Subject: A miner to greet our visitors

We fit out visitor centres and company lobbies for the mining trade. We need a humanoid reception robot on wheels, dressed as a miner with helmet and lamp, with two arms and five-fingered hands. It greets people, talks, gestures and leads them to a room. We expect to sell 60 a year, as a middle-priced product: cost counts, but so does a clean look.

It should stand about 1.65 m tall, pass a doorway 800 mm clear with its arms hanging, and weigh no more than 50 kg, so that two people can load it in a van. On level floors it leads at 0.8 m/s or more, and crosses 4 mm carpet strips squarely. Someone leaning on it with 50 N at 1.25 m, from any side, mustn't tip it. Each arm reaches at least 550 mm from the shoulder and can hold 0.2 kg straight out.

It runs seven hours on a charge, on 24 V at an average of 50 W, in rooms from 10 to 35 °C, some of them damp. It must carry our touch tablet: 265 x 180 x 12 mm, 12 V, four M4 threads on a 75 mm square, its middle 1.0 to 1.35 m above the floor.

A stop button must cut every drive and halt the robot within 0.4 m from full speed. Staff must be able to wheel it away with a flat battery. It should notice feet, table edges and steps down. No cable may show, and fuses and boards must be reachable without taking the body apart.

The builder is a small robot firm with an assembly and wiring shop. Its suppliers do casting, plastics moulding, machining, painting, sheet metal, printing, welding, circuit boards and catalogue parts.

**Design reasoning**

**What the robot must survive**

1. Three cases set the sizes: a 50 N lean at 1.25 m, which is 63 N m at the floor; an arm held straight out with 0.2 kg; and a stop from full speed. I plan for 47 kg; against tipping, where weight helps, I count only 40 kg and the ballast.

**Standing tall on a doorway-sized foot**

2. Two driven wheels steer by their difference in speed, so the robot turns on the spot. The simplest stance adds one castor in front and one behind. With the centre of mass estimated 63 mm behind the axle, its tipping line passes only 124 mm away: 392 N x 0.124 m = 49 N m, or 39 N at 1.25 m. That fails.

3. I therefore use six swivel castors close inside the rim of a 610 x 560 mm skirt. With the castors swivelled inward, the nearest tipping line is about 180 mm away: 71 N m, or 56 N at 1.25 m. One loaded arm held out to the side leaves about 53 N, too little to spare on estimated masses. So a steel plate of 3 kg hangs under the deck, 170 mm from that line: 29 N x 0.17 m = 5 N m, or 4 N more.

4. Six castors would lift rigid wheels off an uneven floor, so each wheel trails on a sprung steel arm. The spring gives 10 mm x 3.4 N/mm = 34 N. Through levers of 175 and 110 mm that is 54 N at the wheel, and the drive's weight adds about 36 N. The wheel drops 3.9 mm and rises 5.7 mm between stops.

5. A 180 mm wheel at 100 rpm gives 0.94 m/s. Accelerating at 0.5 m/s² with 10 N of rolling drag takes 34 N, or 1.5 N m a wheel. The gearmotor gives 4.6 N m rated and 9 N m peak.

**A steel mast inside a loose skin**

6. A load-bearing column loses: its service door takes 340 of its 415 mm of height. A welded mast of four 20 x 20 x 2 mm steel tubes carries arms, head, tablet and boards. The lean puts 59.5 N m on its foot. Even if the four tubes bent separately, each would take 14.9 N m on a section modulus of 787 mm³, or 19 MPa.

7. Skirt and column are rigid PVC, which hardly swells in damp air. From 20 to 35 °C their 910 mm grow 0.7 mm more than the steel (910 x 53e-6 x 15). The belt's lip slides in the torso with a 2 mm gap, and peel shims under the skirt set the height.

**Arms that hang on bearings**

8. Each arm has shoulder swing, shoulder spread, upper-arm twist, elbow and wrist twist. Without the upper-arm twist the elbow couldn't swing the forearm sideways to wave. Links of 225 and 215 mm and a 180 mm hand reach 620 mm.

9. With link masses estimated, the straight arm needs:
   - Shoulder: 9.81 x (0.7 x 0.09 + 0.5 x 0.33 + 0.3 x 0.51 + 0.2 x 0.505) = 4.7 N m. The servos give 5.2 rated, 15.7 peak.
   - Elbow, and twist with the elbow bent: 9.81 x (0.5 x 0.105 + 0.3 x 0.285 + 0.2 x 0.28) = 1.9 N m, against 1.96 rated, 5.9 peak.
   - Wrist: the load lies 25 mm off the axis, 0.05 N m, against 0.97 rated.
   - Head nod: about 1.1 kg, 80 mm up, at 20 degrees needs 0.3 N m, against 0.97. Neck turn lifts nothing and has the same rating.

10. Hung on a servo's horn, the arm would bend the servo's output shaft. So swing, both twists and the neck turn each run in two 25 x 37 x 7 bearings. At the shoulder their centres are 35 mm apart, and 6.2 N m of overhang makes about 180 N on the inner one and, with the arm's weight, 200 N on the outer. A square steel dog passes torque and slides endwise, so the servo carries no thrust. Spread, elbow and nod use forks, with the horn on one side and an idler bearing on the other.

**Fourteen finger joints, five motors**

11. A 23 x 12 x 20 mm servo doesn't fit a 17 x 15 mm finger. Five lie in the palm instead, each winding one tendon; springs open the joints. A 75-degree bend takes 8.8 mm of line, so three joints turn the pulley, 5.5 mm in radius, 275 degrees, within the servo's 300. The servo pulls 70 N mm / 5.5 mm = 12.7 N rated; the springs ask about 3 N at a fist.

**Stopping, and moving when dead**

12. The stop button breaks one enable line that feeds the drive relays, the wheel drivers and the brake coils. The brakes hold 0.1 x 30 = 3 N m a wheel, 67 N at the floor: 0.94² / (2 x 67/47) = 0.31 m. A pull knob in the skirt's back frees both brakes through one Bowden cable, and its contact keeps the drives off.

**Seeing glass doors, tables and toes**

13. A laser scanner looks out of a slot in the skirt. Three ultrasonic pairs look upward for table edges, and six floor sensors look out under the rim for feet and drops. Wheel, castor and hanger fill the deck's edge at the sides, so the two sensors there hang from the skirt, outside the drive wheels. A rubber contact strip round the rim breaks the enable line when it is touched. From full speed the robot would still run on 0.31 m. Where the scanner can't see, in turns and in reverse, the controller therefore keeps the rim's sideways and backward speed to 0.2 m/s: 0.2² / (2 x 67/47) = 14 mm, plus brake lag.

**Leads past turning joints**

14. The dogs fill the hollow shafts' floors, so leads wind round the housings, or at the wrist round the hub, in open coils, laid from the side with plugs fitted. Power climbs one side of the mast and most signals the other.

**Making sixty a year**

- Skirt and column: rotomoulded with 4 mm walls, routed and drilled. Most rotomoulded PVC is soft, so the moulder must first prove a rigid grade. The moulds are cheap enough for 60 a year; flanges stiffen the open ends.
- Torso, head, arm and hand shells: PA12 printed from powder, because their shapes vary too much to repay moulds. Bosses and seats are printed in.
- Chassis and ballast plates, motor arms, battery tray and strap: laser-cut S235, zinc-plated. Skirt hangers: S355.
- Shoulder frame, forks and cradles: 5052 aluminium, laser-cut and bent; bearing seats are reamed after bending.
- Hubs and housings: turned 6061. Swing shafts, dogs, pivot sleeves and idler pins: C45.
- Mast: sawn tube and laser-cut plates, welded, then powder-coated.
- Bought: gearmotors, wheels, castors, servos, bearings, battery, scanner, contact strip, computer and drivers.

**Building it and opening it**

1. Screw the ballast under the chassis plate. Build the wheel drives on the bench and lower them on the chassis. Add drivers, scanner and battery.
2. Bolt on the mast and fit the board tray and speakers.
3. Lower the skirt over the mast and hang the side sensors under its rim; add column, belt and doors.
4. Add the tablet's bracket, the shoulder frame with its swing drives, the neck and the arms.
5. Fit torso front, tablet, power board and torso back, then head and helmet.
6. For service, two doors and a hatch open the back. With the mast bolts and skirt hangers undone, the chassis' leads to skirt and mast unplugged and the Bowden cable unhooked, the chassis comes out from below.

**Check against the brief**

- 60 a year: met by the processes chosen. Price: not costed; suppliers must quote before release.
- Height: met, 1,650 mm. Doorway: met, about 634 mm over the shoulder covers.
- Mass: not shown. The estimated 47 kg, ballast and leads included, is only 6% under the limit; to be weighed before release.
- Speed: met, 0.94 m/s. Talking and leading: speakers, microphones and computer are in; the software has still to be shown.
- 4 mm strip: to be tested. A castor pair can carry 240 N and then needs 180 N of push, while tyre grip at 0.7 is 126 N. Driving forward presses each trailing wheel down by 90 x 75/110 = 61 N more, which is enough to grip, but takes 8.1 N m of the gearmotor's 9; reversing unloads the wheels. In reverse, which is slow, it may stall; the controller then pulls away, turns round and crosses forward.
- 50 N lean: to be tested. By calculation it stands 60 N with arms hanging, and about 57 N with one loaded arm held out to the side. The masses are estimates; if weighing shows less to spare, a thicker ballast plate fits under the deck, but it lengthens the stop and makes the strip harder to cross.
- Reach: met, 620 mm. Payload: to be tested; on estimated masses the elbow has only about 3% to spare. If weighing uses that up, elbow and twist need a stronger servo.
- Seven hours: to be tested. A 15 Ah pack would give 24 x 15 / 50 = 7.2 h when new, only 3% to spare, and fall short with age. The 20 Ah pack weighs about 1 kg more, and at 80% of its capacity gives 24 x 16 / 50 = 7.7 h. Its 42 cells of 3.5 Ah, 18.5 mm thick and 65 mm long, lie seven by six in 130 x 111 x 65 mm; the case of 180 x 130 x 76 mm leaves room for board and sockets.
- Climate: the PVC's growth fits the gap; the nylon's share is to be tested. The boards' heat at 35 °C has to be worked out, and the blackened steel must be kept oiled against damp.
- Tablet: met, middle at 1,189 mm.
- Stop: every drive is cut, met; 0.31 m, or 0.94² / (2 x 67/50) = 0.33 m if more ballast brings it to 50 kg, plus brake lag and the rotors' spin, to be tested. Braking leaves 90 - 33.5 x 75/110 = 67 N on each wheel, so it needs a grip of 0.5. If it runs past 0.4 m, top speed must drop to 0.8 m/s: 0.8² / (2 x 67/50) = 0.24 m.
- Wheeling with a flat battery: met by the release knob.
- Feet, edges and drops: to be tested, and with them the contact strip and how far the robot runs on after a touch. At full speed a drop must show 0.31 m ahead, where sensors 38 mm up see the floor at a flat 7 degrees; if they can't read it, they must move higher.
- Hidden cables: met with the arms hanging, but missed with an arm spread wide, when a lead may show from below through the slot in the shoulder's ball. The fingers' tendons show at their joints. Brush strips along the slot must close it round the lead, and their length and stiffness have to be tried on the moving joint; would the buyer accept tendons in sight?
- Service access: met for the fuses and the power, control and charge boards. Missed for the wheel drivers and the sonar boards glued in the skirt, which need the chassis out, and for the microphone board behind the collar. The drivers must move within reach of the battery door, where their room has to be worked out; the sonars must come out forward with wider, screwed bezels; the shirt front must come off the collar with the microphone board on it, at the price of a seam and a narrower board that passes the neckline.

Two more points stay open. The arms sink on their gears when power is cut: their fall has to be measured, and slowed by a shoulder brake if it can hurt anyone. The wheels' small drop rules out ramps with a sharp change of slope: does the buyer have any?

**Four changes before release**

The model that follows doesn't have four changes yet: the brush strips at the shoulders, the wheel drivers within reach of the battery door, the sonars that come out forward, and the shirt front that comes off with the microphone board. All of them hold up its release, as do the buyer's answers on the tendons and ramps.

design.py (build123d, millimetres) builds the pieces and their assembly, and ends with product, the parts list, where each made piece names the folder of its shop programs. Its other words: bodies: what moves as one, the first standing still; joins: how the copies of a body hold; joints: a tree, each at 0 in the pose drawn; stops: copies that meet at the end of a range; couples: gears, screws, belts and cables; rolls: how it runs on the floor; springs: their two ends; cables: drawn only; order: each copy with the way it comes from, and how far; show: about six seconds of the product at work; along: threaded on before the wire is fixed; yearly: how many are made in a year; spec: the ratings, loads, sizes and flows of such a product; drives: what moves each axis; tools: tool points with their payload. Part 1 of 5:

FILE: design.py
"""Wheeled reception humanoid: two five-axis arms with tendon hands, a two-axis neck and a differential drive."""

import math
from bisect import bisect
from contextlib import contextmanager
from functools import cache
from itertools import accumulate

from build123d import *


# ---------------------------------------------------------------- Sizes
# The robot faces -Y and its left arm is at +X.
# Rows of a sculpted form: height, half width, front, back, y of the widest line, fullness in front and behind (2 is an ellipse).

# Skirt and column
BODY_ROWS = [
    (20, 304, -327, 226, -140, 2.6, 2),
    (70, 305, -332, 228, -145, 2.6, 2),
    (105, 296, -327, 225, -150, 2.6, 2),
    (140, 275, -312, 218, -150, 2.7, 2),
    (175, 243, -287, 208, -138, 2.7, 2),
    (220, 199, -239, 192, -103, 2.6, 2),
    (270, 163, -184, 172, -56, 2.5, 2.1),
    (330, 141, -131, 150, -15, 2.3, 2.1),
    (390, 133, -102, 134, 4, 2.3, 2.2),
    (455, 131, -90, 124, 10, 2.3, 2.2),
    (530, 132, -88, 120, 9, 2.3, 2.2),
    (600, 135, -93, 119, 6, 2.3, 2.2),
    (780, 144, -111, 120, 2, 2.2, 2.2),
    (980, 150, -125, 122, 0, 2.2, 2.2),
]
BODY_WALL = 4
SKIRT_Z, KNEE_Z, HEM_Z, BELT_TOP = 45, 540, 955, 1000
SKIRT_FLANGE, KNEE_FLANGE, HEM_FLANGE, SKIRT_EDGE_R = 24, 20, 22, 7
KNEE_INSIDE_R = 2.5  # the melt gathers in the corner under the knee's flange
FLANGE_BAY = (56, 60, 8)  # lets the skirt down over each castor
SLOT_Z, SLOT_H, SLOT_BACK, SLOT_R = 100, 38, -222, 12
SCANNER_Y, WINDOW = -270, (110, 68, 6)
SONAR_PLACES = [(168, 0), (154, 71), (154, -71)]  # height, and degrees round from the front; flush with the flare, they watch what overhangs the scanner's plane
SONAR_PITCH, SONAR_D, SONAR_SLEEVE, SONAR_RING, SONAR_RISE, SONAR_DEPTH = 22, 16, 18.5, 24, 3, 11
PORT_Z, PORT_TURN, PORT_D, PORT_LAMP_D, PORT_LAMP_RISE = 452, 18, 16, 5, 18
REAR_PORT = (PORT_Z, 180)  # a third probe looks backward
SPEAKER_Z, GRILLE_D, GRILLE_PITCH = 800, 3.5, 6  # three rings of holes open a quarter of the cone
GRILLE = [(0, 0), *[(n * GRILLE_PITCH * math.cos(k * math.pi / 3 / n), n * GRILLE_PITCH * math.sin(k * math.pi / 3 / n)) for n in (1, 2, 3) for k in range(6 * n)]]
SWITCH_PLACE, SWITCH_D = (262, 122), 20
JACK_PLACE, JACK_D = (262, 160), 12
RELEASE_PLACE, RELEASE_D, RELEASE_DEPTH, RELEASE_PULL = (290, -150), 16, 40, 12  # the knob that frees the wheels' brakes
RELEASE_END, RELEASE_COLLAR, BOWDEN_BEND = -30, 4, 50
STRIP_ZS, STRIP_PROUD, STRIP_LEAD, STRIP_LEAD_D = (48, 60), 10, (55, 180), 4  # the contact strip round the rim, and the hole for its lead
FLANGE_TURNS, FLANGE_SCREW_IN, INSERT_D = (55, 106, -106, -55), 13, 5  # M4 heat-set inserts
HANGER_TURNS, HANGER_SCREW_IN = (58, 145, -145, -58), 16
BATTERY_DOOR, MAST_DOOR = (244, 150, 155), (136, 340, 756)  # openings in the back: width, height, middle
DOOR_CORNER, DOOR_LAP, DOOR_T, DOOR_SEAT = 14, 18, 3, 2

# Chassis
DECK_Z, DECK_T = 56, 4
DECK_TOP = DECK_Z + DECK_T
BALLAST, BALLAST_Y, BALLAST_SEAT, BALLAST_HOLES = (260, 124, 12), -104, 6, [(x, y) for x in (118, -118) for y in (50, -50)]  # 3 kg under the deck
DECK_OUTLINE = [(110, -294), (198, -272), (232, -243), (260, -190), (171, -190), (171, 4), (255, 4), (232, 50), (150, 140), (70, 184)]
WHEEL_D, WHEEL_W, TRACK, AXLE_Y = 180, 36, 410, -93
MOTOR_FACE, MOTOR_SQUARE, MOTOR_DROP, MOTOR_SHAFT, MOTOR_KEY = 175, 80, 16, 12, 4
MOTOR_HOLES = [(a * 33.2, MOTOR_DROP + b * 33.2) for a in (1, -1) for b in (1, -1)]  # the 80 mm gearhead's face: M5 on a 94 circle
MOTOR_LENGTH, MOTOR_BRAKE, BRAKE_LEVER = 108, (56, 30), 56
# The robot stands on six rigid castors close under the skirt's rim. Each drive wheel trails on a sprung arm, and is pressed down with 90 N.
CASTOR_TURNS, CASTOR_IN = (33, -33, 126, 163, -163, -126), 40
CASTOR_D, CASTOR_TRAIL, CASTOR_PLATE = 40, 15, 50
CASTOR_HOLES = [(x, y) for x in (19, -19) for y in (19, -19)]
PIVOT_BLOCK, PIVOT_BLOCK_HOLES = (40, 46, 30), [(x, y) for x in (12, -12) for y in (15, -15)]
BUSH, BUSH_FLANGE = (16, 18, 12), (24, 1)  # flanged plain bush: bore, outside, length
PIVOT_PLAY, PIVOT_END_PLAY, PIVOT_HEAD, PIVOT_BORE = 0.05, 0.3, 3, 8.4
PIVOT_LENGTH = PIVOT_BLOCK[0] + 2 * BUSH_FLANGE[1] + PIVOT_END_PLAY
PIVOT_X, PIVOT_Y, PIVOT_Z = MOTOR_FACE - PIVOT_LENGTH / 2, AXLE_Y - 110, DECK_TOP + PIVOT_BLOCK[2] / 2
# Two guides stand nose to nose through the arm's tab; their shoulders stop the wheel 4 below the floor and 6 above it
GUIDE_X, GUIDE_Y, GUIDE_STEPS = 152, AXLE_Y + 65, [(24, 3), (16, 27.5), (9, 37.5)]  # diameter and end of flange, body and nose
GUIDE_TOP, TAB_Z, TAB_W, TAB_HOLE = DECK_TOP + 2 * GUIDE_STEPS[-1][1], 94, 36, 12.5
WHEEL_SPRING = (22, 2)  # outside and wire
MOTOR_ARM_BOTTOM, MOTOR_ARM_TOP, MOTOR_ARM_NOSE = 62, 151, 13
MOTOR_ARM_PATH = [(GUIDE_X - 16, TAB_Z + DECK_T / 2), (MOTOR_FACE + DECK_T / 2, TAB_Z + DECK_T / 2), (MOTOR_FACE + DECK_T / 2, MOTOR_ARM_BOTTOM)]
# Floor sensors look out under the rim, from 10 degrees up to 50 down: they find a drop, a foot or the foot of a glass door
FLOOR_SENSORS = [(-95, -278, -35), (0, -286, 0), (95, -278, 35), (0, 176, 180)]  # x, y, and degrees round from the front
FLOOR_SENSOR, FLOOR_SENSOR_Z, FLOOR_SENSOR_DIP, FLOOR_SENSOR_HOLES = (28, 14, 7), 38, 20, [(11, 0), (-11, 0)]
HOLDER_PAD, HOLDER_WALL, HOLDER_HOLES = (42, 32, 3), 9, [(-14, 11), (-14, -11)]
SIDE_TURNS, SIDE_SENSOR_Z, SIDE_PAD, SIDE_HOLES = (97, -97), 33, (16, 52, 4), [(0, 21), (0, -21)]  # two more hang from the skirt, outside the drive wheels
HOLDER_DUCT_X, HOLDER_DUCT = -25, (14, 10)  # a spigot that locates the holder, and lines the leads' way through the deck
SKIRT_SHIM = (14, 4)  # peeled or doubled, it sets the belt to its height whatever the two mouldings measure
HANGER_FOOT = SKIRT_Z - SKIRT_SHIM[1]
HANGER_PATH = [(-62, DECK_Z - 1), (-15, DECK_Z - 1), (-15, HANGER_FOOT - 1), (8, HANGER_FOOT - 1)]
HANGER_W, HANGER_T, HANGER_HOLES = 56, 2, (-40, -54)
BATTERY, BATTERY_Y, TRAY_T, TRAY_LIP = (180, 76, 130), 96, 1.5, 22
BATTERY_PORTS, BATTERY_PORT_Y = {"output": (30, 16), "charge": (55, 12), "switch": (74, 8)}, -28.5  # in its top: x and width
MAIN_FUSE, MAIN_FUSE_AT, MAIN_FUSE_SINK = (29, 9, 22), (0, 29), 12
STRAP_W, STRAP_PAD, STRAP_HOLES = 40, 2, [(x, y) for x in (105, -105) for y in (10, -10)]
BATTERY_TRAY_PATH = [(-39.5, TRAY_LIP), (-39.5, TRAY_T / 2), (39.5, TRAY_T / 2), (39.5, TRAY_LIP)]
STRAP_PLAY = 1  # between each leg and the pack, which the pad holds
STRAP_X = (BATTERY[0] + TRAY_T) / 2 + STRAP_PLAY
STRAP_PATH = [(-114, 0.75), (-STRAP_X, 0.75), (-STRAP_X, BATTERY[2] + STRAP_PAD + 0.75), (STRAP_X, BATTERY[2] + STRAP_PAD + 0.75), (STRAP_X, 0.75), (114, 0.75)]
CHARGE_BOARD, CHARGE_SOCKETS = (84, 36), {"inlet": (25, 8), "pack": (25, -8), "mast": (-25, -7), "release": (-25, 7), "rim": (0, 8)}
SHELF, SHELF_RISE = (116, 58, 2), 25
SHELF_HOLES = [(x, y) for x in (48, -48) for y in (18, -14)]
SCANNER_D, SCANNER_H, SCANNER_HOLES = 62, 44, [(x, y) for x in (18, -18) for y in (16, -16)]
DRIVER, DRIVER_PLACES = (92, 56, 28), [(60, -174), (-60, -174)]
EAR_OUT, EAR_T, SOCKET_DEPTH, PLUG = 5, 2, 4, 14  # a plug stands so far out of a boxed unit

# Mast
MAST_TUBE, MAST_WALL, MAST_TOP, MAST_TIE_Z = 20, 2, 1200, 600
MAST_POSTS = [(x, y) for x in (55, -55) for y in (-35, 35)]
MAST_SIDE, MAST_BACK = 55 + MAST_TUBE / 2, 35 + MAST_TUBE / 2
MAST_FOOT, MAST_CAP = (196, 100), (138, 98)
MAST_BOLTS = [(x, y) for x in (84, -84) for y in (25, -25)]
MAST_DUCTS, DUCT_D = [(25, 0), (-25, 0)], 28  # power climbs on the left, signals on the right; every duct has a grommet
TIE_POST, TIE_ZS, TIE_BAND, BATTERY_LEAD = MAST_POSTS[0], (420, 860), (4.8, 1.2), 8
BOARD_TRAY, BOARD_TRAY_Z = (130, 604, 2), 892
BOARD_TRAY_SCREWS, TRAY_DUCTS = (696, 1186), {"power": (25, 970), "signals": (-25, 833), "computer": (-21, 704)}
POWER_BOARD, POWER_BOARD_Z = (120, 150), 1101
POWER_SOCKETS = {
    "battery": (0, -64), "left wheel": (-43, -66), "right wheel": (43, -66), "base": (-54, -12), "brakes": (-54, -28),
    "left shoulder": (-43, 66), "left arm": (-30, 66), "neck": (-17, 66), "right arm": (30, 66), "right shoulder": (43, 66),
    "head lamps": (-6, 68), "stop": (6, 68), "tablet": (18, 68), "fan": (14, 57),
    "converter": (-54, 6), "computer": (54.5, 26), "amplifier": (54.5, 15), "link": (54.5, -12),
}
CONTROL_BOARD, CONTROL_BOARD_Z = (110, 70), 888
CONTROL_SOCKETS = {"lamps": (-27, -18), "ports": (-12, -18), "sonars": (3, -18), "wheels": (18, -18), "usb": (33, -18), "power board": (29, 26), "floor": (-40, -18)}
BOARD_T, BOARD_RISE, BOARD_HOLE_IN, BOARD_CORNER, CLINCH_D = 1.6, 6, 5, 3, 4.2
STANDOFF = BOARD_TRAY[2] + BOARD_RISE
# Boxed units on the tray: size, x, height and turn. The mast door shows them and the control board, the hatch the power board.
TRAY_UNITS = {"Navigation computer": ((72, 72, 40), 0, 772, 0), "Converter 12 V": ((64, 40, 22), 23, 638, 90), "Amplifier": ((64, 40, 22), -23, 638, -90)}
SPEAKER = (50, 70, 30)

# Torso
TORSO_ROWS = [
    (990, 150, -125, 122, 0, 2.2, 2.2),
    (1060, 149, -123, 119, 0, 2.3, 2.3),
    (1130, 153, -128, 118, 0, 2.4, 2.4),
    (1200, 160, -131, 118, 0, 2.5, 2.5),
    (1250, 165, -123, 113, 0, 2.5, 2.5),
    (1290, 168, -105, 100, 2, 2.5, 2.5),
    (1310, 165, -89, 89, 3, 2.5, 2.5),
    (1324, 142, -77, 80, 4, 2.4, 2.4),
    (1338, 106, -64, 70, 5, 2.2, 2.2),
    (1351, 68, -50, 59, 5, 2, 2),
]
TORSO_WALL, SEAM, BELT_GAP = 2.5, 0.4, 2  # the belt's lip slides in the torso, and takes up the mouldings' scatter in height
# Two spigots locate the back: the left one in a round socket, the right one in a level slot. The other four bosses meet flat.
SPIGOT_X, SPIGOT_Z, SPIGOT, SPIGOT_LEAD_IN = 144, 1150, (8, 2), 0.5  # diameter and height
SPIGOT_SOCKET, SPIGOT_SLOT = (8.4, 2.6), 9.6  # width and depth, and the slot's length
TORSO_SCREWS = [(s * x, z) for s in (1, -1) for x, z in ((139, 1035), (SPIGOT_X, SPIGOT_Z), (128, 1317))]
TORSO_NEAR_HOLE, TORSO_FAR_HOLE, TORSO_WELL = 4.5, 5, 8.4  # the screws far from the round socket have more room
NECKLINE = [(46, 1262), (58, 1292), (60, 1312), (74, 1343), (74, 1420)]
NECKLINE_D = 158
VEST_OPENING = [(0, 1012), (15, 1100), (46, 1262)]
BUTTON_Z, BUTTON_PROFILE = 1066, [(0, -2), (8, -2), (8, 1), (7.2, 1.8), (6, 1.8), (5, 0.6), (0, 0.6)]
BELT_PROUD, BELT_LIP, BUCKLE, BELT_LOOPS = 2.5, 8, (22, 19), (30, -30, 140, -140)
BUCKLE_RIBS = [(s * 11, rise) for s in (1, -1) for rise in (-12, -4, 4, 12)]  # degrees round from the front, and height above the buckle's middle
COLLAR_PROFILE, COLLAR_LEAN = [(0, -90), (98, -90), (57, 0), (50, 40), (0, 40)], 11
COLLAR_POINT, COLLAR_NOTCH, COLLAR_RIM = (49, 1311), (9, 1347), 1373
COLLAR_DIP, COLLAR_DIP_R = (-75, 1349), 200  # the rim is one hollow curve, over which the jaw sweeps: y and z of its lowest line
COLLAR_POSTS = [(60, 0), (-60, 0)]
MIC_Z, MIC_XS, MIC_D, MIC_BACK, MIC_SCREW_X = 1292, (-52.5, -17.5, 17.5, 52.5), 5, -88, 35
EPAULETTE, EPAULETTE_AT, EPAULETTE_SLOPE = (96, 64, 10), (120, -2, 1331), 21
TABLET, DISPLAY, TABLET_AT, TABLET_LEAN = (265, 180, 12), (217, 136), (0, -153, 1189), 4
VESA = [(a * 37.5, b * 37.5) for a in (1, -1) for b in (1, -1)]  # VESA 75, M4
SCREEN_BRACKET_BACK, SCREEN_BRACKET_T, SCREEN_BRACKET_ZS = 40, 2, (1142, 1168)
SCREEN_BRACKET_PATH = [(-MAST_SIDE - 1, -92), (-MAST_SIDE - 1, -1), (MAST_SIDE + 1, -1), (MAST_SIDE + 1, -92)]
HATCH, HATCH_Z, HATCH_Y, HATCH_RIM = (140, 196, 2), 1112, 110, 12
HATCH_SCREWS = [(x, z) for x in (63, -63) for z in (80, -80)]
FAN, FAN_T, FAN_PITCH, FAN_RISE = 60, 15, 50, 45
STOP_Z, STOP_Y, STOP_D = 1252, 106, 22  # 22 mm panel hole

# Bus servos: length, width, height, axis from the end, screw, half pitch across, holes along the tail
BIG_SERVO = (62, 34, 44, 17, 3, 13, (20, 40))
SERVO = (46.5, 28.5, 34, 13, 2.5, 9.5, (11, 29))
SERVO_FOOT = [(x, y) for x in (9.5, -9.5) for y in (-9, 11)]
HORN_D, HORN_TOP, HORN_HOLES = 20, 5, [(7, 0), (0, 7), (-7, 0), (0, -7)]
MICRO_SERVO, MICRO_AXIS, PULLEY_R, PULLEY_GROOVE = (23, 12, 20), 6, 5.5, 2.5
MICRO_SOCKET_X, MICRO_PIN_ZS, MICRO_PLUG = 3, (-10, -12, -14, -16), 4  # two bus sockets in a finger servo's tail, and how far a plug stands out
BUS_SOCKET, BUS_PLUG, BUS_PLUG_LEAD = (10, 8, 3), (12, 10, 11), 8.5  # the forearm's plugs are angled: the lead leaves along the case, so far from it

# Twist unit of upper arm, wrist and neck, measured from the servo's face
# The hub centres on the horn's rim and the housing on the hub's two bearings, so the housing's screws, in wide holes, are tightened last.
# A square dog on the horn drives the hub and slides in it. The hub's floor stands clear of the horn, so only the bearings hold it along the axis.
DOG, DOG_PLAY, DOG_LEAD_IN, DOG_PILOT, DOG_TURN, END_FLOAT = (16, 3.5, 6), 0.03, 0.4, 16.5, 45, 0.8  # across flats, corner, height; greased
BEARING, BEARING_LIP, SLEEVE_H, SLEEVE_BORE = (25, 37, 7), 1.5, 8, 34.5  # 6805
CLIP = (23.9, 1.2, 4.4, 3, 2)  # DIN 471 25: the groove's diameter, thickness, lug, back and the pliers' holes
HORN_RECESS, BARREL_D = (HORN_D + 0.04, 2), 43
PLATE_T, FLOAT_HOLE, PILLAR = 2, 3.6, 35
HOUSING_D, HOUSING_FOOT, HOUSING_SCREW_Z = 50, 12, 7
HOUSING_HOLES = [(x, y) for x in (19, -19) for y in (11, -11)]
TWIST_BEARING_ZS = (PLATE_T + SLEEVE_H, 29)
HUB_TOP, HUB_FLANGE, HUB_FLATS, HUB_BORE, HUB_FLOOR = 64, (42, 6), 29, 20.5, 5  # the wrist's lead passes a flat
WRIST_COIL = (17.5, 2.7)  # radius and turns of the hand's lead round the hub, with the wrist in the middle of its range
HUB_HOLES = [(x, y) for x in (8, -8) for y in (14.5, -14.5)]
IDLER_BEARING, IDLER_FLANGE, IDLER_COLLAR, IDLER_WASHER = (8, 16, 5), (18, 1.1), 10, (9, 3.2, 0.8)  # F688
IDLER_TOP = HORN_TOP + 3 + IDLER_FLANGE[1]
BEARING_PLAY, JOURNAL_FIT = 0.01, 0.006  # a 6805 slides into its seat, H7, and is pressed on its shaft, k5
IDLER_FIT, IDLER_PLAY = 0.01, 0.01  # an F688 is pressed into its fork, N7, and slides on its pin, g6
IDLER_SEAT, IDLER_JOURNAL = IDLER_BEARING[1] - IDLER_FIT, IDLER_BEARING[0] - IDLER_PLAY

# Shoulder frame and swing unit, measured from the frame's outer face
FRAME_X, FRAME_T, FRAME_W, FRAME_TOP, BRIDGE_TOP = 114, 3, 70, 1310, 1290
FRAME_PATH = [(-FRAME_X + 1.5, FRAME_TOP), (-FRAME_X + 1.5, MAST_TOP + 1.5), (FRAME_X - 1.5, MAST_TOP + 1.5), (FRAME_X - 1.5, FRAME_TOP)]
BRIDGE_PATH = [(-FRAME_X + 4.5, FRAME_TOP), (-FRAME_X + 4.5, BRIDGE_TOP - 1.5), (FRAME_X - 4.5, BRIDGE_TOP - 1.5), (FRAME_X - 4.5, FRAME_TOP)]
FRAME_BOLTS, BRIDGE_SCREWS = [(x, y) for x in (56, -56) for y in (17, -17)], [(22, 1302), (-22, 1302)]
BRIDGE_DUCT, BRIDGE_GROMMET, SCREEN_GROMMET = (-34, 0), 22, 22
SWING_BEARING_ZS, SWING_FOOT, SWING_HOLES = (SLEEVE_H, 43), (64, 8), [(x, y) for x in (25, -25) for y in (10, -10)]
SHAFT_END, SHAFT_TOP, SHAFT_FLANGE = HORN_TOP - FRAME_T, 62, (48, 6)
SHAFT_HOLES, BARREL_SCREW_TURNS = [(x, y) for x in (13, -13) for y in (11.5, -11.5)], (0, 180)

# Arm
SHOULDER_X, SHOULDER_Z, UPPER_ARM, FOREARM = 236, 1254, 225, 215
ARM_WALL = 2.4
BARREL_R, BARREL_FROM, BARREL_TO, BALL_R, BALL_HALF, BALL_WAIST = 44, -80, -35, 42, 26, 37
BARREL_SEAM, BARREL_RIB, BARREL_RIB_X, BARREL_RIB_TURNS = -69, (22, 5, 1), -53, range(76, 137, 12)
CHEEK_R, TWIST_SEAM, CHEEK_SCREWS, CHEEK_LUG, CHEEK_EYE = 43, -62, [(9, -32), (-9, -32)], 46, 4
CRADLE_BASE = FRAME_X + SHAFT_TOP - SHOULDER_X
CRADLE_PATH = [(-23.5, 47), (-23.5, 1.5), (23.5, 1.5), (23.5, 47)]
SHOULDER_FORK_DROP, ELBOW_FORK_DROP, FORK_T = 50, 76, 3
SHOULDER_FORK_PATH = [(-28.5, 18), (-28.5, -SHOULDER_FORK_DROP + 1.5), (28.5, -SHOULDER_FORK_DROP + 1.5), (28.5, 18)]
HORN_LEG_PATH = [(2, ELBOW_FORK_DROP - 1.5), (23.5, ELBOW_FORK_DROP - 1.5), (23.5, -15)]
IDLER_LEG_PATH = [(-x, z) for x, z in reversed(HORN_LEG_PATH)]
LEG_EDGE = [(-HORN_LEG_PATH[-1][1], 0), (20, 58)]  # half width and height
# Shoulder cover: x, half width, top, bottom, and the corners' cut across and along
COVER_ROWS = [(15, 60, 36, -134, 28, 36), (47, 60, 34, -136, 28, 36), (64, 42, 6, -104, 20, 26)]
COVER_BLEND = 9
COVER_LEAN, COVER_CAP, COVER_SCREWS = 6, (54, -48, 79), [(37, -36), (37, -51)]
COVER_LUG_ZS = (-57, -30)
UPPER_PROFILE = [(43, TWIST_SEAM - 0.6), (43, -164), (44.5, -174), (44.5, -177), (41.5, -182), (41, -198), (42, -215), (42, -UPPER_ARM)]  # with the flared hem above the elbow
UPPER_SCREWS = [(y, z) for y in (31, -31) for z in (-136, -160)]
UPPER_CABLE, FOREARM_CABLE = (22, 25), (18.5, 21)  # where the lead passes each shell's rib
# Each long shell has two seats far apart: the upper arm on the hub's flange and the fork's legs, the forearm on the wrist's housing and the rails
LEG_SEAT_YS, LEG_SEAT_ZS, BULKHEAD_ZS, BULKHEAD_CABLE, SEAT_PLAY, LIP_PLAY = (11, 20), (5, 12), (-42, -38), (4, -21), 0.05, 1.2
ELBOW_CAP_D, ELBOW_CAP_SEAM = 46, 0.8
ELBOW_R, ELBOW_HALF, ELBOW_NECK, SCOOP_R = 42, 21, 31, 41.5
# Forearm: height, width across flats, corner
FOREARM_ROWS = [(-46, 64, 17), (-53, 71, 15), (-200, 55, 11)]
FOREARM_BLEND, WRIST_RING = 4, (53, 5)
RIDGE_ROWS = [(-30, 17, 38), (-38, 20, 45), (-153, 19, 39), (-163, 16, 31)]  # the raised plate behind: height, half width, y
FOREARM_SCREWS = [(26.5, -64), (-26.5, -64), (25.5, -143), (-25.5, -143)]
RAIL_DROP = FOREARM - HUB_TOP - SERVO[2]
RAIL_W = 32
RAIL_PATH = [(18, -6), (18, -RAIL_DROP + 1), (3, -RAIL_DROP + 1)]
HAND_CONVERTER, HAND_CONVERTER_Z = (40, 22, 18), -74
CONVERTER_SOCKETS = {"in": (12, -1, 1), "through": (0, -1, -1), "hand": (12, 1, -1)}  # place along it, side, and the way its lead leaves

# Hand, from the face of the wrist flange; the left one has its thumb at +X and its palm toward -Y
PALM_ROWS = [
    (-88, 39, -9, 9, 0, 4, 4),
    (-72, 41, -15, 14, 0, 3.4, 3.4),
    (-52, 40.5, -19, 18, 0, 3.2, 3.2),
    (-32, 37, -22, 20, 0, 2.8, 2.9),
    (-12, 29.5, -23, 22, 0, 2.3, 2.3),
    (0, 25, -24.5, 24.5, 0, 2, 2),
]
CUFF_D, CUFF_H, PALM_WALL, LID_Y, LID_FROM, LID_TO = 48, 14, 2.2, 5, -10, -72
LID_SCREWS, LID_SCREW_Y = [(31, -58), (-31, -58)], LID_Y - 3  # from the palm's side
FINGER_W, FINGER_T, TONGUE, PIN_D, PIN_EYE, TENDON_R = 17, 15, 10, 2, 2.4, 4.5
FINGER_DOT, FINGER_DOT_X = (2.4, 1.5), 4  # two small holes in the inner face of each segment
SPRING_WIRE, SPRING_D, SPRING_L, SPRING_LEG = 0.6, 5, 4.5, 12  # the torsion spring on each finger pin
KNUCKLE_Z, KNUCKLE_HALF = -94, 38
SEGMENTS = {"Long phalanx": 39, "Phalanx": 35, "Short phalanx": 27, "Middle phalanx": 24}
FINGERTIP = 23
FINGERS = {"index": (28.5, "Phalanx"), "middle": (9.5, "Long phalanx"), "ring": (-9.5, "Phalanx"), "little": (-28.5, "Short phalanx")}
THUMB_AT, THUMB_WAY, THUMB_CURL = (39, -21, -43), (0.52, -0.5, -0.69), (-0.85, -0.35, -0.35)
MICRO_Y, MICRO_Z, MICRO_PITCH, THUMB_SERVO = -8.5, -55, 13.4, (12, -20)  # 12 stay free behind the finger servos for their plugs

# Neck and head, from the nod axis
NECK_Y, NOD_Z, NECK_R, NECK_FROM = 0, 1441, 48, -108
NECK_LUG, NECK_SCREWS = (16, 4), [(0, 29), (0, -29)]
NOD_CRADLE_DROP = NOD_Z - (BRIDGE_TOP + PILLAR + HUB_TOP)
NOD_CRADLE_PATH = [(-18, -6), (-18, -NOD_CRADLE_DROP + 1), (18, -NOD_CRADLE_DROP + 1), (18, -6)]
HEAD_ROWS = [
    (-57, 13, -88, -58, -73, 2, 2),
    (-52, 24, -97, -38, -67, 2, 2),
    (-42, 37, -101, -6, -52, 2, 2),
    (-28, 50, -101, 32, -34, 2.1, 2),
    (-12, 59, -102, 59, -21, 2.15, 2),
    (5, 66, -101, 72, -13, 2.2, 2),
    (25, 71, -99, 82, -8, 2.3, 2),
    (52, 73, -98, 92, -4, 2.4, 2),
    (75, 74, -100, 96, -2, 2.4, 2),
    (100, 74, -97, 95, 0, 2.3, 2),
    (120, 71, -91, 90, 0, 2.2, 2),
]
# Relief of the face, mirrored: x, z, height, spread across, spread along
FACE_RELIEF = [
    (0, 46, 6, 7.5, 16), (0, 29, 10, 9, 12), (0, 16, 14, 9.5, 7.5), (12, 13, 6, 6, 6),  # nose
    (29, 55, -7, 19, 13), (33, 53, 4, 13, 8), (30, 72, 1.2, 24, 9),  # eye sockets, lids, brows
    (6, -9.5, 3, 14, 5), (0, -21, 4.5, 17, 5.5), (0, -15, -2.2, 26, 2.6), (0, -31, -1.8, 17, 5),  # lips
    (0, -44, 3, 18, 9), (46, 24, 3, 18, 18),  # chin, cheeks
]
HEAD_WALL, HEAD_SPLIT, HEAD_SHELF = 2.6, 22, 5
EYE_X, EYE_Z, EYE, EYE_Y, EYE_BACK, EYE_SLANT, IRIS_D = 33, 53, (28, 11), -89, -76, 14, 10
EAR_AT, EAR_FLARE = (69, 4, 43), 27
EAR = [(2, 29), (14, 22), (16, 5), (9, -14), (0, -29), (-10, -24), (-13, -4), (-11, 19)]
SKULL_SCREWS = [(x, z) for x, z in ((61, 100), (-61, 100), (57, 34), (-57, 34))]
HELMET_ROWS = [(106, 80, -105, 102, 0, 2.3, 2.1), (135, 77, -100, 98, 0, 2.3, 2.1), (165, 68, -88, 86, 0, 2.2, 2.1), (188, 50, -67, 64, 0, 2.1, 2), (201, 29, -42, 40, 0, 2, 2), (206, 10, -18, 16, 0, 2, 2)]
HELMET_BAND, HELMET_BRIM, HELMET_CREST = (17, 2), (3.5, 4.5, 18), (36, 3.5)
HELMET_BAND_GAP, HELMET_PADS, HELMET_PAD = (-22, 20), (56, -56), (22, 16)  # the band parts over each ear, and has a pad before it
HELMET_SCREW_Z, HELMET_SCREW_TURNS = 115, (118, 180, -118)
LAMP_Z, LAMP_BACK, LAMP_D, LAMP_H, LENS_D, LAMP_SCREW_X = 158, -103, 78, 30, 52, 18

RANGES = {"swing": (-55, 120), "spread": (0, 80), "twist": (-80, 130), "elbow": (0, 110), "wrist": (-90, 90), "finger": (0, 75), "thumb": (0, 40), "turn": (-60, 60), "nod": (-20, 20)}
POSE = {
    "left": {"swing": -20, "spread": 6, "twist": -12, "elbow": 14, "wrist": 0, "finger": 75, "thumb": 12},
    "right": {"swing": -4, "spread": 9, "twist": 4, "elbow": 55, "wrist": -86, "finger": 18, "thumb": 0},
    "neck": {"turn": -13, "nod": 0},
}
SIDES = {"left": 1, "right": -1}
# Rated and peak torque in N m, and working speed in degrees a second; the wheels' from 0.191 N m x 30 x 0.8.
# The servos are rated at a third of their stall torque, which they bear without end. A digit's is at its pulley.
RATINGS = {"wheel": (4.6, 9, 600), "swing": (5.2, 15.7, 60), "spread": (5.2, 15.7, 60), "twist": (1.96, 5.9, 90), "elbow": (1.96, 5.9, 90), "wrist": (0.97, 2.9, 120), "turn": (0.97, 2.9, 60), "nod": (0.97, 2.9, 40), "digit": (0.07, 0.23, 75)}

CLEAR = {2.5: 2.9, 3: 3.4, 4: 4.5, 5: 5.5, 8: 9}
PITCH = {2.5: 0.45, 3: 0.5, 4: 0.7, 5: 0.8, 8: 1.25}
PILOT = {2.2: 1.7, 2.9: 2.3, 3.5: 2.8}
X, Y, Z = Vector(1, 0, 0), Vector(0, 1, 0), Vector(0, 0, 1)
CUT, KEEP = Mode.SUBTRACT, Mode.INTERSECT
FAR = 500


# ---------------------------------------------------------------- Features
def frame(origin, z_dir, x_dir=None):
    return Plane(origin=origin, x_dir=x_dir, z_dir=z_dir).location


def point(place, *xyz):
    return (place * Pos(*xyz)).position


def heading(place, way):
    return point(place, Vector(way)) - place.position


def rod(d, at, along, length):
    return Solid.make_cylinder(d / 2, length, Plane(origin=at, z_dir=along))


def brick(xs=(-FAR, FAR), ys=(-FAR, FAR), zs=(-FAR, 4 * FAR)):
    return Solid.make_box(*(abs(b - a) for a, b in (xs, ys, zs)), Plane(origin=(min(xs), min(ys), min(zs))))


def slab(width, depth, corner, z0, z1):
    with BuildPart() as part:
        with BuildSketch(Plane.XY.offset(z0)):
            RectangleRounded(width, depth, corner)
        extrude(amount=z1 - z0)
    return part.part


def rounded(shape, radius):
    """The shape with the edges of its top face blended."""
    return shape.fillet(radius, shape.faces().sort_by(Axis.Z)[-1].edges())


def prism(corners, plane, start, end):
    return Solid.extrude(plane.offset(start) * Face(Wire.make_polygon(corners)), plane.z_dir * (end - start))


def both_sides(half):
    return [*half, *[(-x, y) for x, y in reversed(half) if x]]


def turned(profile):
    """A round body about Z from its (radius, z) corners."""
    return Solid.revolve(Face(Wire.make_polygon([(r, 0, z) for r, z in profile])), 360, Axis.Z)


def domed(profile):
    """A round body about Z that ends in a half ball on the last corner of its profile."""
    (r, z), way = profile[-1], math.copysign(1, profile[-1][1] - profile[0][1])
    side = Wire.make_polygon([(0, 0, z + way * r), (0, 0, profile[0][1]), *[(a, 0, b) for a, b in profile]], close=False)
    dome = Edge.make_three_point_arc((r, 0, z), (r * 0.6, 0, z + way * r * 0.8), (0, 0, z + way * r))
    return Solid.revolve(Face(Wire([*side.edges(), dome])), 360, Axis.Z).rotate(Axis.Z, 7)


def holes(d, places, z0=-FAR, z1=4 * FAR):
    return [rod(d, (x, y, z0), Z, z1 - z0) for x, y in places]


def sunk(d, head, seat, out, grip=12):
    """A screw's hole with the well for its head, which bears at seat."""
    return turned([(0, -grip), (d / 2, -grip), (d / 2, 0), (head / 2, 0), (head / 2, 120), (0, 120)]).moved(frame(seat, out))


def countersunk(size, at, out, grip):
    rim, shank = 1.12 * size, CLEAR[size] / 2
    return turned([(0, -grip), (shank, -grip), (shank, shank - rim), (rim, 0), (rim, 2), (0, 2)]).moved(frame(at, out))


def tapped(size, at, along, depth, blind=True):
    """A thread at its major diameter; a blind one has its tap drill's hole and point beyond."""
    core, end = (size - PITCH[size]) / 2, depth + 3 * PITCH[size]
    beyond = [(core, depth), (core, end), (0, end + 0.6 * core)] if blind else [(0, depth)]
    return turned([(0, -0.5), (size / 2, -0.5), (size / 2, depth), *beyond]).moved(frame(at, along))


def folded(path, thickness, width):
    """Sheet bent about Y along a centre line of (x, z) corners, with an inner radius of one thickness."""
    with BuildPart() as part:
        with BuildSketch(Plane.XZ):
            line = [Vector(p) for p in path]
            ways = [(b - a).normalized() for a, b in zip(line, line[1:])]
            lefts = [Z.cross(w) * thickness / 2 for w in ways]
            shifts = [lefts[0], *[a + b for a, b in zip(lefts, lefts[1:])], lefts[-1]]
            make_face(Wire.make_polygon([*[p + s for p, s in zip(line, shifts)], *[p - s for p, s in zip(line, shifts)][::-1]]).edges())
            for p, s, a, b in zip(line[1:], shifts[1:], ways, ways[1:]):
                inward = s * a.cross(b).Z
                fillet(vertices().sort_by_distance(p + inward)[0], thickness)
                fillet(vertices().sort_by_distance(p - inward)[0], 2 * thickness)
        extrude(amount=width / 2, both=True)
    return part.part


def between(rows, z):
    """The row at height z, on curves that pass through the given rows and never overshoot them."""
    k = min(max(bisect([r[0] for r in rows], z) - 1, 0), len(rows) - 2)
    rate = lambda i: [(v - u) / (rows[i + 1][0] - rows[i][0]) for u, v in zip(rows[i], rows[i + 1])]
    slope = lambda i: [2 * p * q / (p + q) if p * q > 0 else 0 for p, q in zip(rate(max(i - 1, 0)), rate(min(i, len(rows) - 2)))]
    h = rows[k + 1][0] - rows[k][0]
    t = (z - rows[k][0]) / h
    return [(1 + 2 * t) * (1 - t) ** 2 * a + t * (1 - t) ** 2 * h * p + t * t * (3 - 2 * t) * b + t * t * (t - 1) * h * q for a, b, p, q in zip(rows[k], rows[k + 1], slope(k), slope(k + 1))]


def spot(rows, z, turn):
    """The point of a form at height z, so many degrees round from its front toward +X."""
    _, half, front, back, wide, full_front, full_back = between(rows, z)
    s, c = math.sin(math.radians(turn)), math.cos(math.radians(turn))
    end, n = (front, full_front) if c > 0 else (back, full_back)
    r = (abs(s) ** n + abs(c) ** n) ** (-1 / n)
    return Vector(half * r * s, wide + (end - wide) * r * abs(c), z)


def normal(rows, z, turn):
    return (spot(rows, z, turn + 0.5) - spot(rows, z, turn - 0.5)).cross(spot(rows, z + 0.2, turn) - spot(rows, z - 0.2, turn)).normalized()


def inward(rows, z, turn, depth):
    """The point at height z that lies so deep under the form's surface."""
    n = normal(rows, z, turn)
    level = Vector(n.X, n.Y)
    return spot(rows, z, turn) - level.normalized() * depth / max(level.length, 0.4)


def surface(rows, z, turn):
    """A frame on the form: Z points out of it and X lies level."""
    n = normal(rows, z, turn)
    return frame(spot(rows, z, turn), n, Z.cross(n))


def loop(points):
    return Wire([Edge.make_spline(points, periodic=True, parameters=list(range(len(points) + 1)))])


def ring(rows, z, depth=0, count=40):
    return loop([inward(rows, z, 137 + 360 * k / count, depth) for k in range(count)])


def skin(rows, z0, z1, depth=0, step=20, count=40):
    """The solid inside a form, or so deep under its surface, lofted through sections at even steps along it."""
    fine = [between(rows, z0 + (z1 - z0) * k / 400) for k in range(401)]
    run = [0, *accumulate(math.hypot(b[0] - a[0], max(abs(v - u) for u, v in zip(a[1:4], b[1:4]))) for a, b in zip(fine, fine[1:]))]
    parts = max(round(run[-1] / step), 2)
    heights = [z0, *[fine[bisect(run, run[-1] * k / parts)][0] for k in range(1, parts)], z1]
    return Solid.make_loft([ring(rows, z, depth, count) for z in heights])


def shrunk(rows, wall, above):
    """Rows of the room inside a form whose top closes in from the given height."""
    return [(z - wall * (z >= above), half - wall, front + wall, back - wall, *rest) for z, half, front, back, *rest in rows]


def octagon(half, top, bottom, across, along):
    return both_sides([(half - across, bottom), (half, bottom + along), (half, top - along), (half - across, top)])


def faceted(sections):
    return Solid.make_loft([plane * Wire.make_polygon(corners) for plane, corners in sections], ruled=True)


# ---------------------------------------------------------------- Skirt and column
def flange_opening(z, width):
    return Solid.extrude(Face(ring(BODY_ROWS, z, width)).moved(Pos(0, 0, -2 * BODY_WALL)), Z * 4 * BODY_WALL)


def flange_screws(z):
    return [inward(BODY_ROWS, z, turn, FLANGE_SCREW_IN) for turn in FLANGE_TURNS]


def rim_places(turns, depth):
    """Frames on the floor, so far inside the skirt's rim, with X pointing outward."""
    outward = lambda turn: Z.cross(normal(BODY_ROWS, SKIRT_Z, turn)).cross(Z)
    return [frame(inward(BODY_ROWS, SKIRT_Z, turn, depth) - Z * SKIRT_Z, Z, outward(turn)) for turn in turns]


def hanger_places():
    return rim_places(HANGER_TURNS, HANGER_SCREW_IN)


def side_places():
    return rim_places(SIDE_TURNS, HANGER_SCREW_IN)


def side_screws():
    return [place * Pos(x, y) for place in side_places() for x, y in SIDE_HOLES]


def castor_places():
    return rim_places(CASTOR_TURNS, CASTOR_IN)


def port_places(rise=0):
    return [surface(BODY_ROWS, PORT_Z + rise, s * PORT_TURN) for s in (1, -1)]


def behind(x, z):
    """The frame on the body's back at that place."""
    return surface(BODY_ROWS, z, min((k / 10 for k in range(900, 2700)), key=lambda turn: abs(spot(BODY_ROWS, z, turn).X - x)))


@cache
def door_screws(door):
    width, height, middle = door
    return [behind(a * (width + DOOR_LAP) / 2, middle + b * (height / 2 - DOOR_CORNER)) for a in (1, -1) for b in (1, -1)]


def doorway(door, lap=0):
    width, height, middle = door
    return frame((0, 0, middle), Y, X) * slab(width + 2 * lap, height + 2 * lap, DOOR_CORNER + lap, 60, FAR)


def door_holes(door):
    return [(INSERT_D, place.position, heading(place, -Z)) for place in door_screws(door)]


def skirt_holes():
    """Diameter, mouth and direction of each hole that is drilled in the skirt."""
    sonars = [(SONAR_SLEEVE, surface(BODY_ROWS, *place) * Pos(s * SONAR_PITCH / 2, 0)) for place in SONAR_PLACES for s in (1, -1)]
    ports = [(PORT_D, place) for place in (*port_places(), surface(BODY_ROWS, *REAR_PORT))] + [(PORT_LAMP_D, place) for place in port_places(PORT_LAMP_RISE)]
    sockets = [(SWITCH_D, surface(BODY_ROWS, *SWITCH_PLACE)), (JACK_D, surface(BODY_ROWS, *JACK_PLACE)), (RELEASE_D, surface(BODY_ROWS, *RELEASE_PLACE)), (STRIP_LEAD_D, surface(BODY_ROWS, *STRIP_LEAD))]
    walls = [(d, place.position, heading(place, -Z)) for d, place in sonars + ports + sockets] + door_holes(BATTERY_DOOR)
    return walls + [(INSERT_D, p, -Z) for p in flange_screws(KNEE_Z)] + [(INSERT_D, point(place, 0, 0, SKIRT_Z), Z) for place in hanger_places() + side_screws()]


def column_holes():
    side = spot(BODY_ROWS, SPEAKER_Z, 90).X
    grilles = [(GRILLE_D, Vector(s * side, y, SPEAKER_Z + z), X * -s) for s in (1, -1) for y, z in GRILLE]
    return grilles + door_holes(MAST_DOOR) + [(CLEAR[4], p, Z) for p in flange_screws(KNEE_Z)] + [(INSERT_D, p, -Z) for p in flange_screws(HEM_Z)]


def drilled(listed):
    return [rod(d, at - along * 2, along, BODY_WALL + 5) for d, at, along in listed]


def bell(depth):
    return skin(BODY_ROWS, SKIRT_Z - 20, KNEE_Z + 20, depth, step=25)


def skirt_form(depth=0):
    """The closed bell as it leaves the mould, or the room so deep inside it."""
    slot = brick(ys=(-FAR, SLOT_BACK + depth), zs=(SLOT_Z - depth, SLOT_Z + SLOT_H + depth))
    slot = slot.fillet(SLOT_R + depth, slot.edges().filter_by(Axis.X).group_by(Axis.Y)[-1])
    with BuildPart() as part:
        add(bell(depth))
        add(brick(zs=(SKIRT_Z + depth, KNEE_Z - depth)), mode=KEEP)
        add(slot, mode=CUT)
        lips = [e for e in edges().filter_by(GeomType.BSPLINE) if SLOT_Z - 10 < e.center().Z < SLOT_Z + SLOT_H + 10 and e.center().Y < SLOT_BACK + 20]
        fillet(lips, SKIRT_EDGE_R - depth)
        fillet(faces().sort_by(Axis.Z)[0].edges(), SKIRT_EDGE_R - depth)
        if depth:
            fillet(faces().sort_by(Axis.Z)[-1].edges(), KNEE_INSIDE_R)
    return part.part


def make_skirt():
    with BuildPart() as part:
        add(skirt_form())
        add(skirt_form(BODY_WALL), mode=CUT)
        window = Pos(0, SCANNER_Y) * slab(*WINDOW, SLOT_Z - 2 * BODY_WALL, SLOT_Z + 1)
        bays = [place * slab(*FLANGE_BAY, SKIRT_Z - 1, SKIRT_Z + BODY_WALL + 1) for place in castor_places()]
        add([flange_opening(SKIRT_Z, SKIRT_FLANGE), *bays, flange_opening(KNEE_Z, KNEE_FLANGE), window, doorway(BATTERY_DOOR), *drilled(skirt_holes())], mode=CUT)
    return part.part


def column_form(depth=0):
    return skin(BODY_ROWS, KNEE_Z + depth, HEM_Z - depth, depth, step=50)


def make_column():
    with BuildPart() as part:
        add(column_form())
        add(column_form(BODY_WALL), mode=CUT)
        add([flange_opening(KNEE_Z, KNEE_FLANGE), flange_opening(HEM_Z, HEM_FLANGE), doorway(MAST_DOOR), *drilled(column_holes())], mode=CUT)
    return part.part


def door_panel(door, form):
    """A cover that lies on the shell round its opening."""
    with BuildPart() as part:
        add(form(-DOOR_T))
        add(doorway(door, DOOR_LAP), mode=KEEP)
        add(form(-0.2), mode=CUT)
        add([place * sunk(CLEAR[4], 8.4, (0, 0, DOOR_SEAT), Z) for place in door_screws(door)], mode=CUT)
    return part.part


def make_battery_door():
    return door_panel(BATTERY_DOOR, bell)


def make_mast_door():
    return door_panel(MAST_DOOR, column_form)


def make_sonar_bezel():
    """Two rings in one, whose sleeves are bonded in the skirt."""
    eyes = [(s * SONAR_PITCH / 2, 0) for s in (1, -1)]
    with BuildPart() as part:
        with BuildSketch():
            with Locations(*eyes):
                Circle(SONAR_RING / 2)
        extrude(amount=SONAR_RISE)
        add(holes(SONAR_SLEEVE - 0.2, eyes, -SONAR_DEPTH, 0))
        add(holes(SONAR_D + 0.3, eyes), mode=CUT)
    return part.part


# ---------------------------------------------------------------- Torso
TABLET_PLACE = Pos(TABLET_AT) * Rot(90 - TABLET_LEAN, 0, 0)
HATCH_PLACE = frame((0, HATCH_Y, HATCH_Z), Y, -X)


def epaulette_place(side):
    return Rot(0, 0, 90 - 90 * side) * Pos(EPAULETTE_AT) * Rot(0, EPAULETTE_SLOPE, 0)


def buckle_ring():
    with BuildPart() as part:
        with BuildSketch(Plane.XY.offset(0.5)):
            Ellipse(*BUCKLE)
            Ellipse(BUCKLE[0] - 6, BUCKLE[1] - 6, mode=CUT)
        extrude(amount=BELT_PROUD + 4.5)
    return rounded(part.part, 2.4)


def make_belt():
    """The waist ring, a piece of its own to fit the printer's height."""
    middle = (HEM_Z + BELT_TOP) / 2
    buckle = surface(BODY_ROWS, middle, 0)
    with BuildPart() as part:
        add(skin(BODY_ROWS, HEM_Z, BELT_TOP - BELT_GAP, -BELT_PROUD))
        add(skin(TORSO_ROWS, BELT_TOP - 3, BELT_TOP + BELT_LIP, TORSO_WALL + 0.6))
        add([surface(BODY_ROWS, middle, turn) * rounded(slab(15, 38, 3, 0.5, BELT_PROUD + 2.5), 1.5) for turn in BELT_LOOPS])
        add([surface(BODY_ROWS, middle + rise, turn) * rounded(slab(20, 4, 1.9, 0.5, BELT_PROUD + 1.6), 1) for turn, rise in BUCKLE_RIBS])
        add(buckle * buckle_ring())
        room = [ring(TORSO_ROWS, BELT_TOP, depth).moved(Pos(0, 0, z - BELT_TOP)) for z, depth in ((HEM_Z + 3, 2.5), (BELT_TOP - 12, 2.5), (BELT_TOP - 4, 6), (BELT_TOP + 20, 6))]
        add(Solid.make_loft(room, ruled=True), mode=CUT)
        add([flange_opening(HEM_Z, HEM_FLANGE), *[rod(CLEAR[4], p - Z, Z, 6) for p in flange_screws(HEM_Z)]], mode=CUT)
    return part.part


@cache
def torso_form():
    return skin(TORSO_ROWS, BELT_TOP, TORSO_ROWS[-1][0], step=14)


@cache
def torso_room():
    return skin(shrunk(TORSO_ROWS, TORSO_WALL, 1310), BELT_TOP - 2, TORSO_ROWS[-1][0] - TORSO_WALL, step=14)

def neckline(gap):
    """The opening that the collar fills: a V in front and round behind."""
    with BuildPart() as part:
        add(prism(both_sides([(x + gap, z - gap * (z == NECKLINE[0][1])) for x, z in NECKLINE]), Plane.XZ, -100, 160))
        add(brick(ys=(0, FAR)) - rod(NECKLINE_D + 2 * gap, (0, 0, 0), Z, 4 * FAR), mode=CUT)
    return part.part


def torso_bosses():
    return [rod(12, (x, -18, z), Y, 110).fuse(brick((x, 1.4 * x), (-18, 92), (z - 2, z + 2))) for x, z in TORSO_SCREWS]


def epaulette_seats():
    return [epaulette_place(s) * slab(EPAULETTE[0] - 16, EPAULETTE[1] - 6, 4, -7, 0) for s in (1, -1)]


def torso_openings():
    arms = rod(2 * BARREL_R + 3, (-FAR, 0, SHOULDER_Z), X, 2 * FAR)
    return [arms, neckline(0), *[epaulette_place(s) * slab(EPAULETTE[0] + 2, EPAULETTE[1] + 2, 4, 0, 20) for s in (1, -1)]]


def make_torso_front():
    pad = TABLET_PLACE * slab(100, 100, 10, -TABLET[2] - 17, -TABLET[2])
    posts = [TABLET_PLACE * post for post in holes(14, VESA, -SCREEN_BRACKET_BACK, -TABLET[2] - 2)]
    shirt = prism(both_sides(VEST_OPENING), Plane.XZ, 60, 160) & brick(zs=(BELT_TOP, 1134))
    r, top = SPIGOT[0] / 2, SPIGOT[1]
    spigot = turned([(0, -1), (r, -1), (r, top - SPIGOT_LEAD_IN), (r - SPIGOT_LEAD_IN, top), (0, top)])
    with BuildPart() as part:
        add(torso_form())
        add([pad, *epaulette_seats()])
        add(torso_room().cut(*torso_bosses(), *posts), mode=CUT)
        add((TABLET_PLACE * slab(94, 94, 7, -TABLET[2] - 24, -TABLET[2] - 3)).cut(*posts), mode=CUT)
        add(brick(ys=(-FAR, 0)), mode=KEEP)
        add(shirt - skin(TORSO_ROWS, BELT_TOP + 4, 1140, 1), mode=CUT)
        add(surface(TORSO_ROWS, BUTTON_Z, 0) * turned(BUTTON_PROFILE))
        for hole in torso_openings():
            add(hole, mode=CUT)
        add([frame((s * SPIGOT_X, 0, SPIGOT_Z), Y) * spigot for s in (1, -1)])
        add([rod(PILOT[3.5], (x, 3, z), -Y, 15) for x, z in TORSO_SCREWS], mode=CUT)
        add([TABLET_PLACE * hole for hole in holes(CLEAR[4], VESA, -45, 0) + holes(16, [(0, 0)], -45, 0)], mode=CUT)
    return part.part


def make_torso_back():
    """With the seats of the service hatch and the stop button."""
    width, height, _ = HATCH
    seats = [HATCH_PLACE * slab(width + 6, height + 6, 11, -8, 12), rod(56, (0, STOP_Y - 4, STOP_Z), Y, 20)]
    with BuildPart() as part:
        add(torso_form())
        add([HATCH_PLACE * slab(width + 5, height + 5, 10.5, -7, 0), *epaulette_seats()])
        add(torso_room().cut(*torso_bosses(), *seats), mode=CUT)
        add(brick(ys=(0, FAR)), mode=KEEP)
        for hole in torso_openings():
            add(hole, mode=CUT)
        add([HATCH_PLACE * slab(width + 1, height + 1, 8.5, 0, 20), rod(50, (0, STOP_Y, STOP_Z), Y, 30)], mode=CUT)
        add([HATCH_PLACE * slab(width - 2 * HATCH_RIM, height - 2 * HATCH_RIM, 6, -20, 1), rod(STOP_D + 0.3, (0, STOP_Y + 1, STOP_Z), -Y, 20)], mode=CUT)
        add([HATCH_PLACE * hole for hole in holes(PILOT[2.9], HATCH_SCREWS, -10, 1)], mode=CUT)
        add([sunk(TORSO_NEAR_HOLE if x > 0 else TORSO_FAR_HOLE, TORSO_WELL, (x, 6, z), Y) for x, z in TORSO_SCREWS], mode=CUT)
        with BuildSketch(Plane.XZ):
            with Locations((SPIGOT_X, SPIGOT_Z)):
                Circle(SPIGOT_SOCKET[0] / 2)
            with Locations((-SPIGOT_X, SPIGOT_Z)):
                SlotOverall(SPIGOT_SLOT, SPIGOT_SOCKET[0])
        extrude(amount=SPIGOT_SOCKET[1], both=True, mode=CUT)
    return part.part


def make_collar():
    """Collar and shirt front, which carry the microphones and stand on the neck bridge."""
    (tip_x, tip_z), top = COLLAR_POINT, COLLAR_RIM + 30
    points = [prism([(s * tip_x, tip_z), (s * 90, tip_z + 52), (s * 90, top), (s * 30, top), (s * COLLAR_NOTCH[0], COLLAR_NOTCH[1])], Plane.XZ, 0, 160) for s in (1, -1)]
    outline = brick(ys=(-20, FAR), zs=(tip_z + 1, top)).fuse(*points) & neckline(-SEAM - 0.3)
    rim = rod(2 * COLLAR_DIP_R, Vector(-FAR, *COLLAR_DIP) + Z * COLLAR_DIP_R, X, 2 * FAR)
    band = Pos(0, NECK_Y + 2, COLLAR_RIM + 2) * Rot(-COLLAR_LEAN, 0, 93) * turned(COLLAR_PROFILE)
    posts = holes(12, COLLAR_POSTS, BRIDGE_TOP, 1354)
    with BuildPart() as part:
        add(torso_form() & neckline(-SEAM).fuse(*posts))
        add(band & outline.cut(rim))
        add(torso_room().cut(brick((-60, 60), (-FAR, MIC_BACK), (MIC_Z - 7, MIC_Z + 8)), *posts), mode=CUT)
        add(rod(2 * NECK_R + 2, (0, NECK_Y, MIC_Z + 10), Z, 200).rotate(Axis.Z, 100), mode=CUT)
        add(holes(PILOT[3.5], COLLAR_POSTS, BRIDGE_TOP - 1, BRIDGE_TOP + 13), mode=CUT)
        add([rod(MIC_D, (x, MIC_BACK + 1, MIC_Z), -Y, 30) for x in MIC_XS], mode=CUT)
        add([rod(PILOT[2.2], (s * MIC_SCREW_X, MIC_BACK + 1, MIC_Z), -Y, 8) for s in (1, -1)], mode=CUT)
    return part.part


def make_epaulette():
    length, width, thick = EPAULETTE
    with BuildPart() as part:
        with BuildSketch():
            Polygon((length / 2, -width / 2), (length / 2, width / 2), (12 - length / 2, width / 2 - 2), (-length / 2, 0), (12 - length / 2, 2 - width / 2), align=None)
            fillet(vertices(), 4.5)
        extrude(amount=thick)
        fillet(faces().sort_by(Axis.Z)[-1].edges(), 2)
    return part.part


# ---------------------------------------------------------------- Neck and head
def make_neck():
    """A sleeve with two lugs that are screwed on the nod cradle, and a ball for the head to nod over."""
    (width, height), seat = NECK_LUG, PLATE_T - NOD_CRADLE_DROP
    lugs = [brick((-width / 2, width / 2), (y - math.copysign(5, y), 2 * y), (seat, seat + height)) for _, y in NECK_SCREWS]
    with BuildPart() as part:
        add(domed([(NECK_R, NECK_FROM), (NECK_R, 0)]))
        add(domed([(NECK_R - ARM_WALL, NECK_FROM - 1), (NECK_R - ARM_WALL, 0)]).cut(*lugs), mode=CUT)
        add([brick(zs=(16, FAR)), *holes(CLEAR[3], NECK_SCREWS)], mode=CUT)
    return part.part


@cache
def head_form():
    def sculpted(z, turn):
        p = spot(HEAD_ROWS, z, turn)
        lift = sum(h * math.exp(-((p.X - at) / across) ** 2 - ((z - z0) / along) ** 2) for x, z0, h, across, along in FACE_RELIEF for at in {x, -x})
        return p - Y * lift * (math.cos(math.radians(turn)) > 0)

    turns = [180 * u * (0.28 + 0.72 * u * u) for u in (k / 28 - 1 for k in range(56))]
    low, high = HEAD_ROWS[0][0], HEAD_ROWS[-1][0]
    return Solid.make_loft([loop([sculpted(low + (high - low) * k / 59, turn) for turn in turns]) for k in range(60)])


@cache
def head_room():
    rows = [(z + 3 * (z < -20), half - HEAD_WALL, front + HEAD_WALL + 7 * (-40 < z < 80), back - HEAD_WALL, *rest) for z, half, front, back, *rest in HEAD_ROWS[1:]]
    return skin(rows, rows[0][0], rows[-1][0] + 2, step=12, count=32)


def neck_opening():
    """Room for the neck at both ends of the nod."""
    with BuildPart() as part:
        for z, length in ((8, 2 * NECK_R + 8), (-66, 2 * NECK_R + 58)):
            with BuildSketch(Plane.XY.offset(z)):
                SlotOverall(length, 2 * NECK_R + 3, rotation=90)
        loft()
    return part.part


def eye_place(side):
    return Pos(side * EYE_X, EYE_Y, EYE_Z) * Rot(90, 0, 0) * Rot(0, side * EYE_SLANT, 0)


def almond(grow, z0, z1):
    half, high = EYE[0] / 2 + grow, EYE[1] / 2 + grow
    with BuildPart() as part:
        with BuildSketch(Plane.XY.offset(z0)):
            with BuildLine():
                ThreePointArc((-half, 0), (0, high), (half, 0))
                ThreePointArc((half, 0), (0, -high), (-half, 0))
            make_face()
            fillet(vertices(), 1.2 + grow)
        extrude(amount=z1 - z0)
    return part.part


def ear(side):
    """A rim round a hollow, wide above and narrow at the lobe."""
    with BuildPart() as part:
        with BuildSketch(Plane.XY.offset(-12)):
            make_face(loop([Vector(side * u, v) for u, v in EAR]).edges())
        extrude(amount=20, dir=Z)
        fillet(faces().sort_by(Axis.Z)[-1].edges(), 2.5)
        add(Pos(-side * 1, 6, 9) * scale(Solid.make_sphere(9), (1, 2, 0.7), mode=Mode.PRIVATE), mode=CUT)
    return Pos(side * EAR_AT[0], *EAR_AT[1:]) * Rot(-10, 0, 0) * Rot(0, side * 8, -side * EAR_FLARE) * frame((0, 0, 0), X * side, Y * side) * part.part


def helmet_screws():
    """Frames on the helmet's band, with Z level and pointing outward."""
    places = [(inward(HELMET_ROWS, HELMET_SCREW_Z, turn, -HELMET_BAND[1]), normal(HELMET_ROWS, HELMET_SCREW_Z, turn)) for turn in HELMET_SCREW_TURNS]
    return [frame(at, (n.X, n.Y, 0)) for at, n in places]
